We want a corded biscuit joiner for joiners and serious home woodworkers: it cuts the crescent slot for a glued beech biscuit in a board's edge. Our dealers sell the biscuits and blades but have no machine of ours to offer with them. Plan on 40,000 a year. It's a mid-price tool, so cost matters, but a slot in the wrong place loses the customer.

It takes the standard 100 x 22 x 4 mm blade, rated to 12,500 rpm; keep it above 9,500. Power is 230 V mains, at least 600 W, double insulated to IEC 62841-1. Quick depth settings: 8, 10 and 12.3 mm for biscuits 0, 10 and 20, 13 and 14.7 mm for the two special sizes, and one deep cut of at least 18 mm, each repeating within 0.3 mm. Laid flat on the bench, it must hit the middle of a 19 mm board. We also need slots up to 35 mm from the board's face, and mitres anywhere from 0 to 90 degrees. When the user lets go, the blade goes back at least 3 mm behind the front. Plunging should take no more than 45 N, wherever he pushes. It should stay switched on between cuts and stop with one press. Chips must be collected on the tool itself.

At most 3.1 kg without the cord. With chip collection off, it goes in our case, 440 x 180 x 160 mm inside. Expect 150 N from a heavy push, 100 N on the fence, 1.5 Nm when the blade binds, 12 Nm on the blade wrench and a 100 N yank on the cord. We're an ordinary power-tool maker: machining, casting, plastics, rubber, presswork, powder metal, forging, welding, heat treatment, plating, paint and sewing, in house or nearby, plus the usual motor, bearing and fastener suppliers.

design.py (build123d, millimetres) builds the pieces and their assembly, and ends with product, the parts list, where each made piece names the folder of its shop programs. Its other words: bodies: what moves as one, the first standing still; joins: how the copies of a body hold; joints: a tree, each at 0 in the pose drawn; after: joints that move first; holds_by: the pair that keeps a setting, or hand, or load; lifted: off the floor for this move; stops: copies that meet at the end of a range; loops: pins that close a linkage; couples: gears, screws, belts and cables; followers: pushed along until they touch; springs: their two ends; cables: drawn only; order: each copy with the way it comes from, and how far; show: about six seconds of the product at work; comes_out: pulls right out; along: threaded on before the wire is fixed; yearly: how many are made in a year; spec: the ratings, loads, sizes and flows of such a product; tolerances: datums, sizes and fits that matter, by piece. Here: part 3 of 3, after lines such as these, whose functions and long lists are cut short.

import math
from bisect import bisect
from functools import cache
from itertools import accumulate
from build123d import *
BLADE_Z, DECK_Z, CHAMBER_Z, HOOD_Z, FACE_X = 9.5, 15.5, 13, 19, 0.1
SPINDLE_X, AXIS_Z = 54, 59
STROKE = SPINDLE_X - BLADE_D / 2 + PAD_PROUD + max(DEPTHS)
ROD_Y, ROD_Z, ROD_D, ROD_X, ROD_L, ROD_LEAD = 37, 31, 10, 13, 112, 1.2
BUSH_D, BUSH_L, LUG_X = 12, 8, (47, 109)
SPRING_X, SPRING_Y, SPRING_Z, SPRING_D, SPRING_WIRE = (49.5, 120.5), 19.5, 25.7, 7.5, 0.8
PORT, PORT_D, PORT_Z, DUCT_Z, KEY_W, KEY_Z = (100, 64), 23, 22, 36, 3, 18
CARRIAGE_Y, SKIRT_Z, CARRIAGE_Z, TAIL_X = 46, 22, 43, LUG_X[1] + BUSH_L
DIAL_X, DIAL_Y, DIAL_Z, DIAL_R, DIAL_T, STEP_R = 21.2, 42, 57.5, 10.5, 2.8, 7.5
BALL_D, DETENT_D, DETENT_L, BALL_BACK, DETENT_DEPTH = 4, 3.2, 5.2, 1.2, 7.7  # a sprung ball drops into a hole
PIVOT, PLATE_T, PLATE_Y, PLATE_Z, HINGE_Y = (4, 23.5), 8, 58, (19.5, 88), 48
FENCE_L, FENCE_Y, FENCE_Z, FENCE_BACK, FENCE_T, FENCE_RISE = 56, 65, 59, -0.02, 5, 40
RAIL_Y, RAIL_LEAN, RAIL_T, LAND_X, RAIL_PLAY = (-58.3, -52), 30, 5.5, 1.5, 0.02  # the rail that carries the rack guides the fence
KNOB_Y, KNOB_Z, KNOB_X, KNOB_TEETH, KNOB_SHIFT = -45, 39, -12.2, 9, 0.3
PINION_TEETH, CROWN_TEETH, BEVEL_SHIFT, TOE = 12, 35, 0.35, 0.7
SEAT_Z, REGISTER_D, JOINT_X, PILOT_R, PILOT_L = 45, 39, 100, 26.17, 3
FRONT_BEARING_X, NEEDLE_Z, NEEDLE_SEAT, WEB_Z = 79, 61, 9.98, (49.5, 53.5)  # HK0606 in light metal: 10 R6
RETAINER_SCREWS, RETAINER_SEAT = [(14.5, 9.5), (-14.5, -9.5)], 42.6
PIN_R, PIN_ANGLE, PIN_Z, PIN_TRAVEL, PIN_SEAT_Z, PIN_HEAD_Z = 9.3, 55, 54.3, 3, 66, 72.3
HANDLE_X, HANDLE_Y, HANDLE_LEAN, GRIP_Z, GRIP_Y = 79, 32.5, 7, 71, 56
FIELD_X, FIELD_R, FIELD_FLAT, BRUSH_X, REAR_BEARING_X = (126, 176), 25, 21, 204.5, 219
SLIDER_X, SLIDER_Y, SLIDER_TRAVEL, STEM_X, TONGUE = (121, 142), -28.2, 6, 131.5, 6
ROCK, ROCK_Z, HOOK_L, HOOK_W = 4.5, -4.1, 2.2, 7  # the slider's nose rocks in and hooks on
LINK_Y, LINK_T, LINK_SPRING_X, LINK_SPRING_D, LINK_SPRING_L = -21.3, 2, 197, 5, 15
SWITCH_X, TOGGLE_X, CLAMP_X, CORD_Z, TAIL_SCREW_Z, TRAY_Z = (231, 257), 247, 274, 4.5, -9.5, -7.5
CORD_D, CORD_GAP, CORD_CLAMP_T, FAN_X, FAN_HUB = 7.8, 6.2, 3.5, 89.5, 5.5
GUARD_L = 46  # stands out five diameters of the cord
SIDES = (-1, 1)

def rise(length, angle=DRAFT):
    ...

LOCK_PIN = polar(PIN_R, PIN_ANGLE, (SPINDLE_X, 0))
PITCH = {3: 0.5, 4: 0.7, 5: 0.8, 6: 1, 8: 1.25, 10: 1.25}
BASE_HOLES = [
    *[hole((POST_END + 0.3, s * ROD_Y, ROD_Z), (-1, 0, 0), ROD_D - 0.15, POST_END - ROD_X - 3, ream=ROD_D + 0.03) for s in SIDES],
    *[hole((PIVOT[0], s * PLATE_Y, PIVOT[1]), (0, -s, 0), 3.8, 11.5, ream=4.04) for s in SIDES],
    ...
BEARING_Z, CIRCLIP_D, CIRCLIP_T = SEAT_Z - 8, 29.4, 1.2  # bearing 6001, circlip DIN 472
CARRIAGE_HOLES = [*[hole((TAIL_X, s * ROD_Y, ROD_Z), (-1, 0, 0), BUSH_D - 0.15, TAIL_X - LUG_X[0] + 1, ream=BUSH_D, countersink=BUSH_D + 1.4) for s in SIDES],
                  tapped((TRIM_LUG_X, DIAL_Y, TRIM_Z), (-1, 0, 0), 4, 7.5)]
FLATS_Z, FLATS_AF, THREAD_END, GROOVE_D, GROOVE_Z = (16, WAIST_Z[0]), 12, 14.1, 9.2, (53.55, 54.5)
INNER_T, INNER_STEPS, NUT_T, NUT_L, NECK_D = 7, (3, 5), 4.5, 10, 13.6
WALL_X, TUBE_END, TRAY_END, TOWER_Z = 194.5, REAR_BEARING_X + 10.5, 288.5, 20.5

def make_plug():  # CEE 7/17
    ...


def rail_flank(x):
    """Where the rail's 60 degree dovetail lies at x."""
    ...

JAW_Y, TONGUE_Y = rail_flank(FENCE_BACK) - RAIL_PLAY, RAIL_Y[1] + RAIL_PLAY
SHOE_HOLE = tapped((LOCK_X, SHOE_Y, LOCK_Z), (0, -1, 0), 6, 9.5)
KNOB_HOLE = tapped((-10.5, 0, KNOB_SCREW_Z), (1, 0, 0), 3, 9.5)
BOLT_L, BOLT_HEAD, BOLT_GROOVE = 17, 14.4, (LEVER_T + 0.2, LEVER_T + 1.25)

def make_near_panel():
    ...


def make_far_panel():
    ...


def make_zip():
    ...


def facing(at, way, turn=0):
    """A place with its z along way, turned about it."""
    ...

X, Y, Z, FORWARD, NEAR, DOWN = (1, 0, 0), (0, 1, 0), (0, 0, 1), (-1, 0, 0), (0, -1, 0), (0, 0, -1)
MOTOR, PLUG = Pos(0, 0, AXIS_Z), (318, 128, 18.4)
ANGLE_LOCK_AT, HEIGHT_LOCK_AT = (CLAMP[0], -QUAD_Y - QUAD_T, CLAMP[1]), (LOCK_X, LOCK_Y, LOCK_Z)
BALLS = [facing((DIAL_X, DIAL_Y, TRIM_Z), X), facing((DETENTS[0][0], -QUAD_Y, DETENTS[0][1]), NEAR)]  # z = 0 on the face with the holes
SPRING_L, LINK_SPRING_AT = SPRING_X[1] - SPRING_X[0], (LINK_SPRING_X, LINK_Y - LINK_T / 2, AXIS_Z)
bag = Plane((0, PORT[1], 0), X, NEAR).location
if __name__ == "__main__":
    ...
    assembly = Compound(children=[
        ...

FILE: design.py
        bag * make_near_panel(),  # Near bag panel-1
        bag * make_far_panel(),  # Far bag panel-1
        bag * make_zip(),  # Zip-1
        facing(PLUG, FORWARD) * make_plug(),  # Plug-1
    ])


def made(name, material, finish, **more):
    return {name: {"folder": name.lower().replace(" ", "_").replace("-", "_"), "material": material, "finish": finish, **more}}


def bought(name, what, **more):
    return {name: {"bought": what, **more}}

def thread(male, d, start, end, pitch=None):
    return {"male": male, "d": d, "pitch": pitch or PITCH[d], "from": start, "to": end}


def threads(holes):
    return [thread(False, h["tap"], h["at"], [a + b * h["tap_depth"] for a, b in zip(h["at"], h["along"])]) for h in holes if "tap" in h]


def copies(name, count):
    return [f"{name}-{k + 1}" for k in range(count)]


def on(place, z):
    return list((place * Pos(0, 0, z)).position)


def put(what, way=None, travel=0, **more):
    return {"put": [what] if isinstance(what, str) else what, **({"from": way, "travel": travel} if way else {}), **more}


CASTING, NYLON, NYLON_V0, GEAR_STEEL = "aluminium A380", "PA6-GF30", "PA6-GF30 V0", "case-hardening steel 16MnCr5"
SILVER, BLACK, CLOTH, DARK = "aluminium", "#2b2830 plastic", "#4d4954 fabric", "blackened steel"
ARMATURE = ["Armature-1", "Fan-1", "Pinion shim-1", "Bevel pinion-1", "Pinion nut-1", "Front bearing inner-1", "Insulating washer-1", "Rear bearing inner-1"]
CUTTER = ["Spindle-1", "Crown shim-1", "Crown gear-1", "Gear clip-1", "Spindle bearing inner-1", "Inner flange-1", "Blade-1", "Flange nut-1"]
CARRIAGE = ["Carriage-1", *copies("Guide bush", 4), "Trim screw-1", "Trim nut-1", *copies("Carriage screw", 4), "Spindle bearing outer-1", "Bearing circlip-1",
            "Gear housing-1", "Needle bearing-1", "Lock spring-1", "Front bearing outer-1", "Bearing retainer-1", *copies("Retainer screw", 2), "Rear bearing outer-1",
            "Bearing bush-1", "Motor housing-1", *copies("Housing screw", 4), "Field-1", *copies("Field screw", 2), "Baffle-1", *copies("Brush", 2), "Switch-1", "Switch screw-1", "Capacitor-1",
            "Cord clamp-1", *copies("Clamp screw", 2), "Cord guard-1", "Rear cover-1", "Tail screw-1", "Handle-1", *copies("Handle washer", 2), *copies("Handle screw", 2)]
RACK_RATIO = math.pi * KNOB_TEETH / 360
ON_SEAT, ON_REGISTER = [SPINDLE_X, 22, SEAT_Z], [SPINDLE_X, REGISTER_D / 2, SEAT_Z + 1.5]


def lead(finish, *points, d=1.6):
    """A wire inside the motor unit, by points about the motor's axis."""
    ways = [[b - a for a, b in zip(points[max(k - 1, 0)], points[min(k + 1, len(points) - 1)])] for k in range(len(points))]
    return {"d": d, "finish": finish, "through": [["carriage", [x, y, AXIS_Z + z], way] for (x, y, z), way in zip(points, ways)]}


product = {
    "name": "Biscuit joiner",
    "yearly": 40000,
    "pieces": {
        **made("Base", CASTING, SILVER, threads=threads(BASE_HOLES)),
        **made("Blade cover", CASTING, SILVER),
        **made("Carriage", CASTING, SILVER, threads=threads(CARRIAGE_HOLES)),
        **made("Gear housing", CASTING, SILVER),
        **made("Angle plate", CASTING, SILVER),
        **made("Fence", CASTING, SILVER),
        **made("Clamp shoe", CASTING, SILVER, threads=threads([SHOE_HOLE])),
        **made("Depth dial", "zinc", "zinc"),
        **made("Motor housing", NYLON_V0, "#2f8fa3 plastic"),
        **made("Rear cover", NYLON_V0, BLACK),
        **made("Handle", NYLON, BLACK),
        **made("Rear cap", NYLON, BLACK),
        **made("Lock lever", NYLON, BLACK),
        **made("Height knob", NYLON, BLACK, threads=threads([KNOB_HOLE])),
        **made("Lock button", "PA6", BLACK),
        **made("Slider", "PA6 V0", BLACK),
        **made("Switch link", NYLON_V0, "white plastic"),
        **made("Fan", NYLON, "white plastic"),
        **made("Baffle", NYLON_V0, BLACK),
        **made("Insulating washer", "PBT-GF30 V0", "white plastic"),
        **made("Cord clamp", NYLON_V0, BLACK),
        **made("Dust nozzle", "PP", BLACK),
        **made("Bag collar", "rubber EPDM", "black rubber"),
        **made("Cord guard", "rubber CR", "#3a3740 rubber"),
        **made("Bearing bush", "rubber NBR", "black rubber"),
        **made("Anti-slip pad", "rubber NBR", "black rubber"),
        **made("Near bag panel", "fabric", CLOTH),
        **made("Far bag panel", "fabric", CLOTH),
        **made("Spindle", GEAR_STEEL, "steel", threads=[thread(True, 10, [0, 0, 3.2], [0, 0, THREAD_END])]),
        **made("Crown gear", GEAR_STEEL, "steel"),
        **made("Bevel pinion", GEAR_STEEL, "steel"),
        **made("Inner flange", "sintered steel", DARK),

        **made("Flange nut", "sintered steel", DARK, threads=[thread(False, 10, [0, 0, 0], [0, 0, NUT_L])]),
        **made("Height pinion", "sintered steel", DARK),
        **made("Guide rod", "hardened shaft steel", "steel"),
        **made("Lock pin", GEAR_STEEL, "steel"),
        **made("Clamp bolt", "bolt steel 23MnB4", DARK, threads=[thread(True, 6, [0, 0, -BOLT_L], [0, 0, -2])]),
        **made("Bearing retainer", "galvanised steel DX51D", "zinc steel"),
        **made("Angle scale", "aluminium 5052-H32", "black paint"),
        **made("Height scale", "aluminium 5052-H32", "black paint"),
        **made("Return spring", "spring steel", "steel"),
        **made("Lock spring", "spring steel", "steel"),
        **made("Link spring", "spring steel", "steel"),
        **made("Detent spring", "spring steel", "steel"),
        **bought("Blade", "carbide-tipped joiner blade 100 x 22 x 4, 6 teeth", material="steel", finish="steel", grams=145),
        **bought("Field", "wound field of a universal motor 230 V 700 W", material="steel", finish="steel", grams=400),
        **bought("Armature", "armature of a universal motor 230 V 700 W 32000 rpm", material="steel", finish="copper", grams=420, threads=[thread(True, 4, [62.6, 0, 0], [67.5, 0, 0])]),
        **bought("Brush", "carbon brush 6 x 7 x 13 in brass holder with spiral spring", material="brass", finish="brass", grams=4),
        **bought("Switch", "two-pole snap-action momentary slide switch 250 V 8 A", material="PA6", finish=BLACK, grams=10),
        **bought("Switch toggle", "two-pole snap-action momentary slide switch 250 V 8 A", material="PA6", finish="white plastic", grams=1),
        **bought("Capacitor", "suppression capacitor X2 0.22 uF 275 V", material="PBT", finish="yellow plastic", grams=3),
        **bought("Plug", "moulded mains plug CEE 7/17 250 V 16 A on cord H05RN-F 2 x 1", material="PVC", finish=BLACK, grams=35),
        **bought("Zip", "coil zip no. 3, 50 mm", material="fabric", finish=CLOTH, grams=2),
        **{f"{name} bearing {part}": {"bought": f"BEARING {size}"} for name, size in (("Spindle", 6001), ("Front", 608), ("Rear", 607)) for part in ("outer", "inner")},  # with non-contact seals on both sides (2RZ)
        **bought("Needle bearing", "drawn-cup needle bearing HK0606", material="steel", finish="steel", grams=2),
        **bought("Guide bush", "PTFE-lined plain bush 10 x 12 x 8", material="bronze", finish="bronze", grams=2),
        **bought("Bearing circlip", "circlip DIN 472 28 x 1.2", material="spring steel", finish=DARK, grams=2, flexible=True),
        **bought("Gear clip", "round wire snap ring DIN 7993 A10", material="spring steel", finish=DARK, grams=0.1, flexible=True),
        **bought("Crown shim", "shim DIN 988 10 x 16 x 0.2", material="steel", finish="steel", grams=0.2),
        **bought("Pinion shim", "shim DIN 988 5 x 10 x 0.2", material="steel", finish="steel", grams=0.1),
        **bought("Lever clip", "DIN6799 8", flexible=True, finish="zinc steel"),
        **bought("Dial screw", "shoulder screw ISO 7379 6 x 10, M5", material="steel", finish=DARK, grams=6, threads=[thread(True, 5, [0, 0, 0], [0, 0, -9.5])]),  # with thread lock
        **bought("Detent ball", "BALL 4"),
        **bought("Pivot pin", "ISO2338 4x20"),
        **bought("Clamp washer", "ISO7089 M6"),
        **bought("Handle washer", "ISO7089 M8", finish=DARK),
        **bought("Pinion washer", "ISO7089 M3"),
        **bought("Cover screw", "ISO10642 M4x16"),
        **bought("Cap screw", "ISO4762 M4x20", finish=DARK),
        **bought("Carriage screw", "ISO4762 M4x12", finish=DARK),  # with thread lock
        **bought("Handle screw", "ISO4762 M8x14", finish=DARK),  # with thread lock
        **bought("Retainer screw", "ISO4762 M3x8", finish=DARK),  # with thread lock
        **bought("Trim screw", "ISO4026 M4x20", finish=DARK),
        **bought("Pinion screw", "ISO4762 M3x8", finish=DARK),  # with thread lock
        **bought("Trim nut", "ISO4035 M4"),
        **bought("Pinion nut", "ISO4032 M4"),  # with thread lock
        **bought("Knob screw", "ISO4026 M3x8", finish=DARK),
        **bought("Housing screw", "TAPPING 3.9x22", finish=DARK),
        **bought("Field screw", "TAPPING 3.5x60"),
        **bought("Switch screw", "TAPPING 2.9x9.5"),
        **bought("Clamp screw", "TAPPING 2.9x13"),
        **bought("Tail screw", "TAPPING 2.9x13", finish=DARK),
    },
    "bodies": {
        "base": ["Base-1"], "carriage": CARRIAGE, "armature": ARMATURE, "spindle": CUTTER,
        "lock pin": ["Lock pin-1", "Lock button-1"],
        "link": ["Switch link-1"], "slider": ["Slider-1"], "toggle": ["Switch toggle-1"],
        "dial": ["Depth dial-1"], "ball": ["Detent ball-1"], "angle ball": ["Detent ball-2"],
        "plate": ["Angle plate-1", "Angle scale-1", *copies("Pivot pin", 2)],
        "fence": ["Fence-1", "Height scale-1", "Pinion washer-1", "Pinion screw-1"], "shoe": ["Clamp shoe-1"],
        "knob": ["Height knob-1", "Height pinion-1", "Knob screw-1"],
        "angle lever": ["Clamp bolt-1", "Clamp washer-1", "Lock lever-1", "Lever clip-1"],
        "height lever": ["Clamp bolt-2", "Clamp washer-2", "Lock lever-2", "Lever clip-2"],
    },
    "joins": [
        # ball bearings and bushes are drawn at nominal size, without the interference of their fits
        *[[c, "Carriage-1", "press"] for c in (*copies("Guide bush", 4), "Spindle bearing outer-1")],
        *[[c, "Angle plate-1", "press"] for c in copies("Pivot pin", 2)],
        ["Needle bearing-1", "Gear housing-1", "press"],
        *[[c, "Armature-1", "press"] for c in ("Fan-1", "Front bearing inner-1", "Insulating washer-1", "Rear bearing inner-1")],
        *[[c, "Spindle-1", "press"] for c in ("Crown gear-1", "Spindle bearing inner-1")],
        *[[c, "Motor housing-1", "press"] for c in (*copies("Brush", 2), "Bearing bush-1")],
        ["Rear bearing outer-1", "Bearing bush-1", "press"], ["Lock button-1", "Lock pin-1", "press"], ["Bag collar-1", "Dust nozzle-1", "press"],
        ["Dust nozzle-1", "Base-1", "snap"], ["Bearing circlip-1", "Carriage-1", "snap"], ["Gear clip-1", "Spindle-1", "snap"], ["Slider-1", "Switch link-1", "snap"],
        ["Lever clip-1", "Clamp bolt-1", "snap"], ["Lever clip-2", "Clamp bolt-2", "snap"],
        ["Anti-slip pad-1", "Base-1", "glue"], ["Angle scale-1", "Angle plate-1", "glue"], ["Height scale-1", "Fence-1", "glue"], ["Capacitor-1", "Motor housing-1", "glue"],
        ["Near bag panel-1", "Far bag panel-1", "sew"],
        *[[f"{side} bag panel-1", c, "sew"] for side in ("Near", "Far") for c in ("Zip-1", "Bag collar-1")],
    ],
    "joints": [
        # the plunge with the dial at its deepest step; the other steps end it 5.3 to 12 mm sooner
        {"name": "plunge", "type": "slide", "on": "base", "moves": "carriage", "at": [80, ROD_Y, ROD_Z], "axis": FORWARD, "range": [0, STROKE]},
        {"name": "motor", "type": "hinge", "on": "carriage", "moves": "armature", "at": [FRONT_BEARING_X, 0, AXIS_Z], "axis": FORWARD},
        {"name": "blade", "type": "hinge", "on": "carriage", "moves": "spindle", "at": [SPINDLE_X, 0, SEAT_Z], "axis": DOWN},
        {"name": "spindle lock", "type": "slide", "on": "carriage", "moves": "lock pin", "at": [*LOCK_PIN, NEEDLE_Z], "axis": DOWN, "range": [0, PIN_TRAVEL]},
        {"name": "switch", "type": "slide", "on": "carriage", "moves": "link", "at": [STEM_X, SLIDER_Y, AXIS_Z], "axis": FORWARD, "range": [0, SLIDER_TRAVEL]},
        # pushed on, the slider rocks on its barbed stem: its nose hooks in the notch, and a press on its tail lets the spring switch off
        {"name": "lock-on", "type": "hinge", "on": "link", "moves": "slider", "at": [STEM_X, SLIDER_Y - 0.1 - ROCK_Z, AXIS_Z], "axis": DOWN, "range": [0, ROCK], "after": {"switch": SLIDER_TRAVEL}, "holds_by": "hand"},
        {"name": "contact", "type": "slide", "on": "carriage", "moves": "toggle", "at": [TOGGLE_X, -17, AXIS_Z + 2], "axis": FORWARD, "range": [0, SLIDER_TRAVEL]},
        {"name": "depth", "type": "hinge", "on": "base", "moves": "dial", "at": [DIAL_X, DIAL_Y, DIAL_Z], "axis": X, "holds_by": ["Detent ball-1", "Depth dial-1"]},
        {"name": "detent", "type": "slide", "on": "base", "moves": "ball", "at": on(BALLS[0], -BALL_BACK), "axis": X, "range": [-1, 0]},
        {"name": "angle detent", "type": "slide", "on": "base", "moves": "angle ball", "at": on(BALLS[1], -BALL_BACK), "axis": NEAR, "range": [-1, 0]},
        {"name": "angle", "type": "hinge", "on": "base", "moves": "plate", "at": [PIVOT[0], 0, PIVOT[1]], "axis": NEAR, "range": [0, 90], "after": {"angle lock": 60, "knob": 20 / RACK_RATIO}, "holds_by": ["Clamp washer-1", "Angle plate-1"], "lifted": True},
        {"name": "height", "type": "slide", "on": "plate", "moves": "fence", "at": [0, 0, KNOB_Z], "axis": Z, "range": [0, FENCE_RISE], "holds_by": ["Clamp shoe-1", "Angle plate-1"], "comes_out": True},
        {"name": "knob", "type": "hinge", "on": "fence", "moves": "knob", "at": [0, KNOB_Y, KNOB_Z], "axis": X, "range": [0, FENCE_RISE / RACK_RATIO], "after": {"height lock": 50, "shoe": 0.1}, "holds_by": ["Clamp shoe-1", "Angle plate-1"]},
        {"name": "angle lock", "type": "screw", "on": "base", "moves": "angle lever", "at": ANGLE_LOCK_AT, "axis": NEAR, "pitch": 1, "range": [0, 211.5]},
        {"name": "shoe", "type": "slide", "on": "fence", "moves": "shoe", "at": SHOE_HOLE["at"], "axis": Y, "range": [0, 0.2], "after": {"height lock": 72}},
        {"name": "height lock", "type": "screw", "on": "shoe", "moves": "height lever", "at": HEIGHT_LOCK_AT, "axis": NEAR, "pitch": 1, "range": [0, 76.5]},
    ],
    "stops": [
        {"joint": "plunge", "at": 0, "between": ["Carriage-1", "Base-1"]},
        {"joint": "plunge", "at": STROKE, "between": ["Trim screw-1", "Depth dial-1"]},
        {"joint": "spindle lock", "at": 0, "between": ["Lock pin-1", "Gear housing-1"]},
        {"joint": "spindle lock", "at": PIN_TRAVEL, "between": ["Lock button-1", "Gear housing-1"]},
        *[{"joint": "switch", "at": at, "between": ["Switch toggle-1", "Switch-1"]} for at in (0, SLIDER_TRAVEL)],
        *[{"joint": "angle", "at": at, "between": ["Angle plate-1", "Clamp bolt-1"]} for at in (0, 90)],
        {"joint": "angle lock", "at": 211.5, "between": ["Lock lever-1", "Fence-1"]},
        {"joint": "shoe", "at": 0, "between": ["Clamp shoe-1", "Angle plate-1"]}, {"joint": "shoe", "at": 0.2, "between": ["Clamp washer-2", "Fence-1"]},
        {"joint": "height lock", "at": 76.5, "between": ["Lock lever-2", "Fence-1"]},
        {"joint": "height", "at": 0, "between": ["Fence-1", "Angle plate-1"]},
    ],
    "couples": [
        {"follows": "blade", "drive": "motor", "ratio": PINION_TEETH / CROWN_TEETH, "between": ["Crown gear-1", "Bevel pinion-1"]},
        {"follows": "height", "drive": "knob", "ratio": RACK_RATIO, "between": ["Angle plate-1", "Height pinion-1"]},
    ],
    "followers": [{"joint": "detent", "between": ["Detent ball-1", "Depth dial-1"], "toward": 1}, {"joint": "angle detent", "between": ["Detent ball-2", "Angle plate-1"], "toward": 1}],
    "loops": [{"between": ["link", "toggle"], "type": "slot", "at": [TOGGLE_X, -22.3, AXIS_Z + 2], "axis": Y, "along": Z}],
    "springs": [
        *[{"copy": f"Return spring-{k + 1}", "from": ["carriage", [SPRING_X[0], s * SPRING_Y, SPRING_Z]], "to": ["base", [SPRING_X[1], s * SPRING_Y, SPRING_Z]]} for k, s in enumerate(SIDES)],
        {"copy": "Lock spring-1", "from": ["carriage", [*LOCK_PIN, PIN_SEAT_Z]], "to": ["lock pin", [*LOCK_PIN, PIN_HEAD_Z]]},
        {"copy": "Link spring-1", "from": ["carriage", LINK_SPRING_AT], "to": ["link", [LINK_SPRING_X + LINK_SPRING_L, *LINK_SPRING_AT[1:]]]},
        *[{"copy": f"Detent spring-{k + 1}", "from": ["base", on(BALLS[k], -DETENT_DEPTH)], "to": [ball, on(BALLS[k], DETENT_L - DETENT_DEPTH)]} for k, ball in enumerate(("ball", "angle ball"))],
    ],
    # Double insulated: no earth, and no fuse but that of the house
    "cables": [
        {"d": CORD_D, "finish": "#3a3740 rubber", "through": [
            ["base", [PLUG[0] + 22, *PLUG[1:]], X], ["base", [380, 85, 20], [-0.2, -1, 0.4]], ["carriage", [357, 22, 55], [-0.5, -0.8, 0.4]], ["carriage", [TRAY_END + GUARD_L, 0, AXIS_Z + CORD_Z], FORWARD], ["carriage", [268, 0, AXIS_Z + CORD_Z], FORWARD]]},
        lead("brown plastic", (268, -1, 6), (264, -3, 11), (258, -5, 11), (255, -5, 7.5)),
        lead("blue plastic", (268, -2, 5), (265, -8, 12), (259, -13, 11), (255, -13, 7.5)),
        lead("red plastic", (235, -5, 7.5), (232, -1, 14), (220, 11, 15), (196, 14, 14), (186, 11, 15)),
        lead("white plastic", (235, -13, 7.5), (230, -14, 10), (224, -15.4, 3), (221, -15.3, -6), (212, -15, -12), (196, -14, -14), (186, -11, -15)),
        lead("red plastic", (186, 9, 17), (196, 10.5, 18), (201, 9, 21.5), (BRUSH_X, 4.5, 23)),
        lead("white plastic", (186, -9, -17), (196, -10.5, -18), (201, -9, -21.5), (BRUSH_X, -4.5, -23)),
        lead("black plastic", (238, -5, 7.5), (238, -2, 11), (238, 3, 11), (238, 6, 7.5), d=1),
        lead("black plastic", (238, -13, 7.5), (241, -9, 13), (247, 3, 12), (250, 6, 7.5), d=1),
    ],
    "order": [
        {"group": "spindle unit", "steps": [
            put("Carriage-1"), put(["Guide bush-1", "Guide bush-3"], FORWARD, 12), put(["Guide bush-2", "Guide bush-4"], X, 12),
            put("Trim screw-1", FORWARD, 20), put("Trim nut-1", X, 8),
            put(["Spindle bearing outer-1", "Spindle bearing inner-1"], Z, 25), put("Bearing circlip-1", Z, 15),
            put("Spindle-1", DOWN, 50), put("Crown shim-1", Z, 25), put("Crown gear-1", Z, 25), put("Gear clip-1", Z, 15)]},
        {"group": "rotor", "steps": [
            put("Armature-1"), put("Fan-1", FORWARD, 40), put("Bearing retainer-1", FORWARD, 30), put(["Front bearing outer-1", "Front bearing inner-1"], FORWARD, 30),
            put("Pinion shim-1", FORWARD, 20), put("Bevel pinion-1", FORWARD, 20), put("Pinion nut-1", FORWARD, 8),
            put("Insulating washer-1", X, 16), put(["Rear bearing outer-1", "Rear bearing inner-1"], X, 10), put("Bearing bush-1", X, 10)]},
        {"group": "stator", "steps": [
            put("Motor housing-1"), put("Switch link-1", FORWARD, 160), put("Slider-1", NEAR, 10), put("Link spring-1", NEAR, 10),
            put("Field-1", FORWARD, 90), put(copies("Field screw", 2), FORWARD, 90), put("Baffle-1", FORWARD, 30)]},
        {"group": "motor unit", "steps": [
            put("Gear housing-1"), put("Needle bearing-1", DOWN, 40),
            put("Lock pin-1", DOWN, 40), put("Lock spring-1", Z, 25), put("Lock button-1", Z, 15),
            put("@rotor", X, 45), *[put(f"Retainer screw-{k + 1}", path=[[25, 0, 0], [0, 2 * y, 2 * z]]) for k, (y, z) in enumerate(RETAINER_SCREWS)],
            put("@stator", X, 135), put(copies("Housing screw", 4), FORWARD, 23),
            put("Brush-1", Z, 25), put("Brush-2", DOWN, 25), put(["Switch-1", "Switch toggle-1"], Z, 40), put("Switch screw-1", Z, 30), put("Capacitor-1", Z, 40),
            put("Cord clamp-1", Z, 30), put(copies("Clamp screw", 2), Z, 30), put("Cord guard-1", X, 10), put("Rear cover-1", X, 150), put("Tail screw-1", X, 35),
            put("@spindle unit", DOWN, 50), put(copies("Carriage screw", 4), DOWN, 40), put(copies("Return spring", 2), DOWN, 30)]},
        {"group": "bag", "steps": [put("Bag collar-1"), put("Near bag panel-1", NEAR, 40), put("Far bag panel-1", Y, 40), put("Zip-1", X, 10)]},
        put("Base-1"), put("Anti-slip pad-1", FORWARD, 5),
        put("@motor unit", Z, 90), put(copies("Guide rod", 2), X, 115), put("Rear cap-1", X, 40), put(copies("Cap screw", 2), X, 20),
        *[put(c, path=[[out, 0, 0], [0, 0, 40]]) for c, out in (("Detent spring-1", 10), ("Detent ball-1", 5), ("Depth dial-1", 2), ("Dial screw-1", 22))],
        put("Inner flange-1", DOWN, 15), put("Blade-1", DOWN, 15), put("Flange nut-1", DOWN, 10), put("Blade cover-1", DOWN, 15), put(copies("Cover screw", 4), DOWN, 20),
        put("Detent spring-2", NEAR, 10), put("Detent ball-2", NEAR, 5), put("Angle plate-1", Z, 90, aside={"Detent ball-2": [0, 0.85, 0]}),
        put("Pivot pin-1", NEAR, 25), put("Pivot pin-2", Y, 25), put("Angle scale-1", NEAR, 5),
        put("Clamp washer-1", NEAR, 5), put("Clamp bolt-1", NEAR, 20), put("Lock lever-1", NEAR, 20), put("Lever clip-1", Z, 12),
        put("Fence-1", Z, 90), put("Height scale-1", NEAR, 5), put("Height pinion-1", FORWARD, 60), put("Pinion washer-1", FORWARD, 20), put("Pinion screw-1", FORWARD, 20), put("Height knob-1", FORWARD, 45), put("Knob screw-1", Y, 10),
        put("Clamp shoe-1", Y, 15), put("Clamp washer-2", FORWARD, 20), put("Clamp bolt-2", NEAR, 18), put("Lock lever-2", NEAR, 16), put("Lever clip-2", Z, 15),
        put("Handle-1", [rise(1, HANDLE_LEAN), 0, 1], 60), put("Handle washer-1", NEAR, 25), put("Handle screw-1", NEAR, 30), put("Handle washer-2", Y, 25), put("Handle screw-2", Y, 30),
        put("Dust nozzle-1", Z, 20), put("@bag", X, 25), put("Plug-1", Y, 20),
    ],
    "show": [
        {"move": {"height lock": 50, "shoe": 0.1}, "seconds": 0.4}, {"move": {"knob": 22 / RACK_RATIO}, "seconds": 0.9},
        {"move": {"angle lock": 60}, "seconds": 0.3}, {"move": {"angle": 22}, "seconds": 0.6}, {"move": {"angle": 0}, "seconds": 0.5},
        {"move": {"angle lock": 0, "height lock": 0, "shoe": 0}, "seconds": 0.4}, {"move": {"switch": SLIDER_TRAVEL}, "seconds": 0.3}, {"move": {"lock-on": ROCK}, "seconds": 0.2},
        {"move": {"plunge": STROKE, "motor": 2100}, "seconds": 1.5, "steady": True}, {"move": {"plunge": 0, "motor": 4200}, "seconds": 1.2, "steady": True},
        {"move": {"lock-on": 0}, "seconds": 0.2}, {"move": {"switch": 0}, "seconds": 0.2},
    ],
    "tolerances": {  # the rods must run free, the spindle's bearings stand in line, the gears mesh, and the fence lie parallel to the sole
        "Base": {"datums": [[120, 0, BLADE_Z]], "features": [{"at": [TAIL_X + 3, s * ROD_Y, ROD_Z], "position": 0.06} for s in SIDES]},
        "Blade cover": {"datums": [[125, 0, BLADE_Z]], "features": [{"at": [60, 0, 0], "place": 0.05}]},
        "Carriage": {"datums": [ON_SEAT, ON_REGISTER], "features": [
            {"at": ON_REGISTER, "size": "h7"}, {"at": [SPINDLE_X, 0, BEARING_Z + 4], "position": 0.015}, {"at": [SPINDLE_X, 13, BEARING_Z], "place": 0.03},
            *[{"at": [LUG_X[0] + BUSH_L / 2, s * ROD_Y, ROD_Z], "position": 0.06} for s in SIDES]]},
        "Gear housing": {"datums": [ON_SEAT, ON_REGISTER], "features": [
            {"at": ON_REGISTER, "size": "H6"}, {"at": [SPINDLE_X, 0, NEEDLE_Z + 3], "size": [-0.005, 0.004], "position": 0.015},
            {"at": [FRONT_BEARING_X + 3, 0, AXIS_Z], "size": "H6", "position": 0.05}, {"at": [FRONT_BEARING_X, 10, AXIS_Z], "place": 0.03},
            {"at": [JOINT_X + 1, PILOT_R, AXIS_Z], "size": "h8", "position": 0.05}]},
        "Angle plate": {"datums": [[2, rail_flank(2), 60], [0, 55, 60]], "features": [{"at": [0.7, RAIL_Y[1], 60], "place": 0.02}]},
        "Fence": {"datums": [[FENCE_BACK, 30, 45], [1.5, JAW_Y + rise(1.5 - FENCE_BACK, RAIL_LEAN), 50], [-40, 30, BLADE_Z]], "features": [{"at": [0.7, TONGUE_Y, 50], "place": 0.02}]},
    },
    "spec": {
        "volts": 230, "watts": 700, "grams": 2500, "rpm": 11000,
        "loads": [{"on": "Handle-1", "newtons": 150, "way": FORWARD}, {"on": "Fence-1", "newtons": 100, "way": Z, "at": [-30, 0, BLADE_Z]}, {"joint": "blade", "newton_metres": 1.5}],
        "flows": [{"of": "air", "in": [255, -23.5, AXIS_Z], "out": [87, 0, 81.3], "bore": 2}, {"of": "air", "in": [2.5, 0, BLADE_Z], "out": [160, PORT[1], DUCT_Z], "bore": 4}],
    },
}
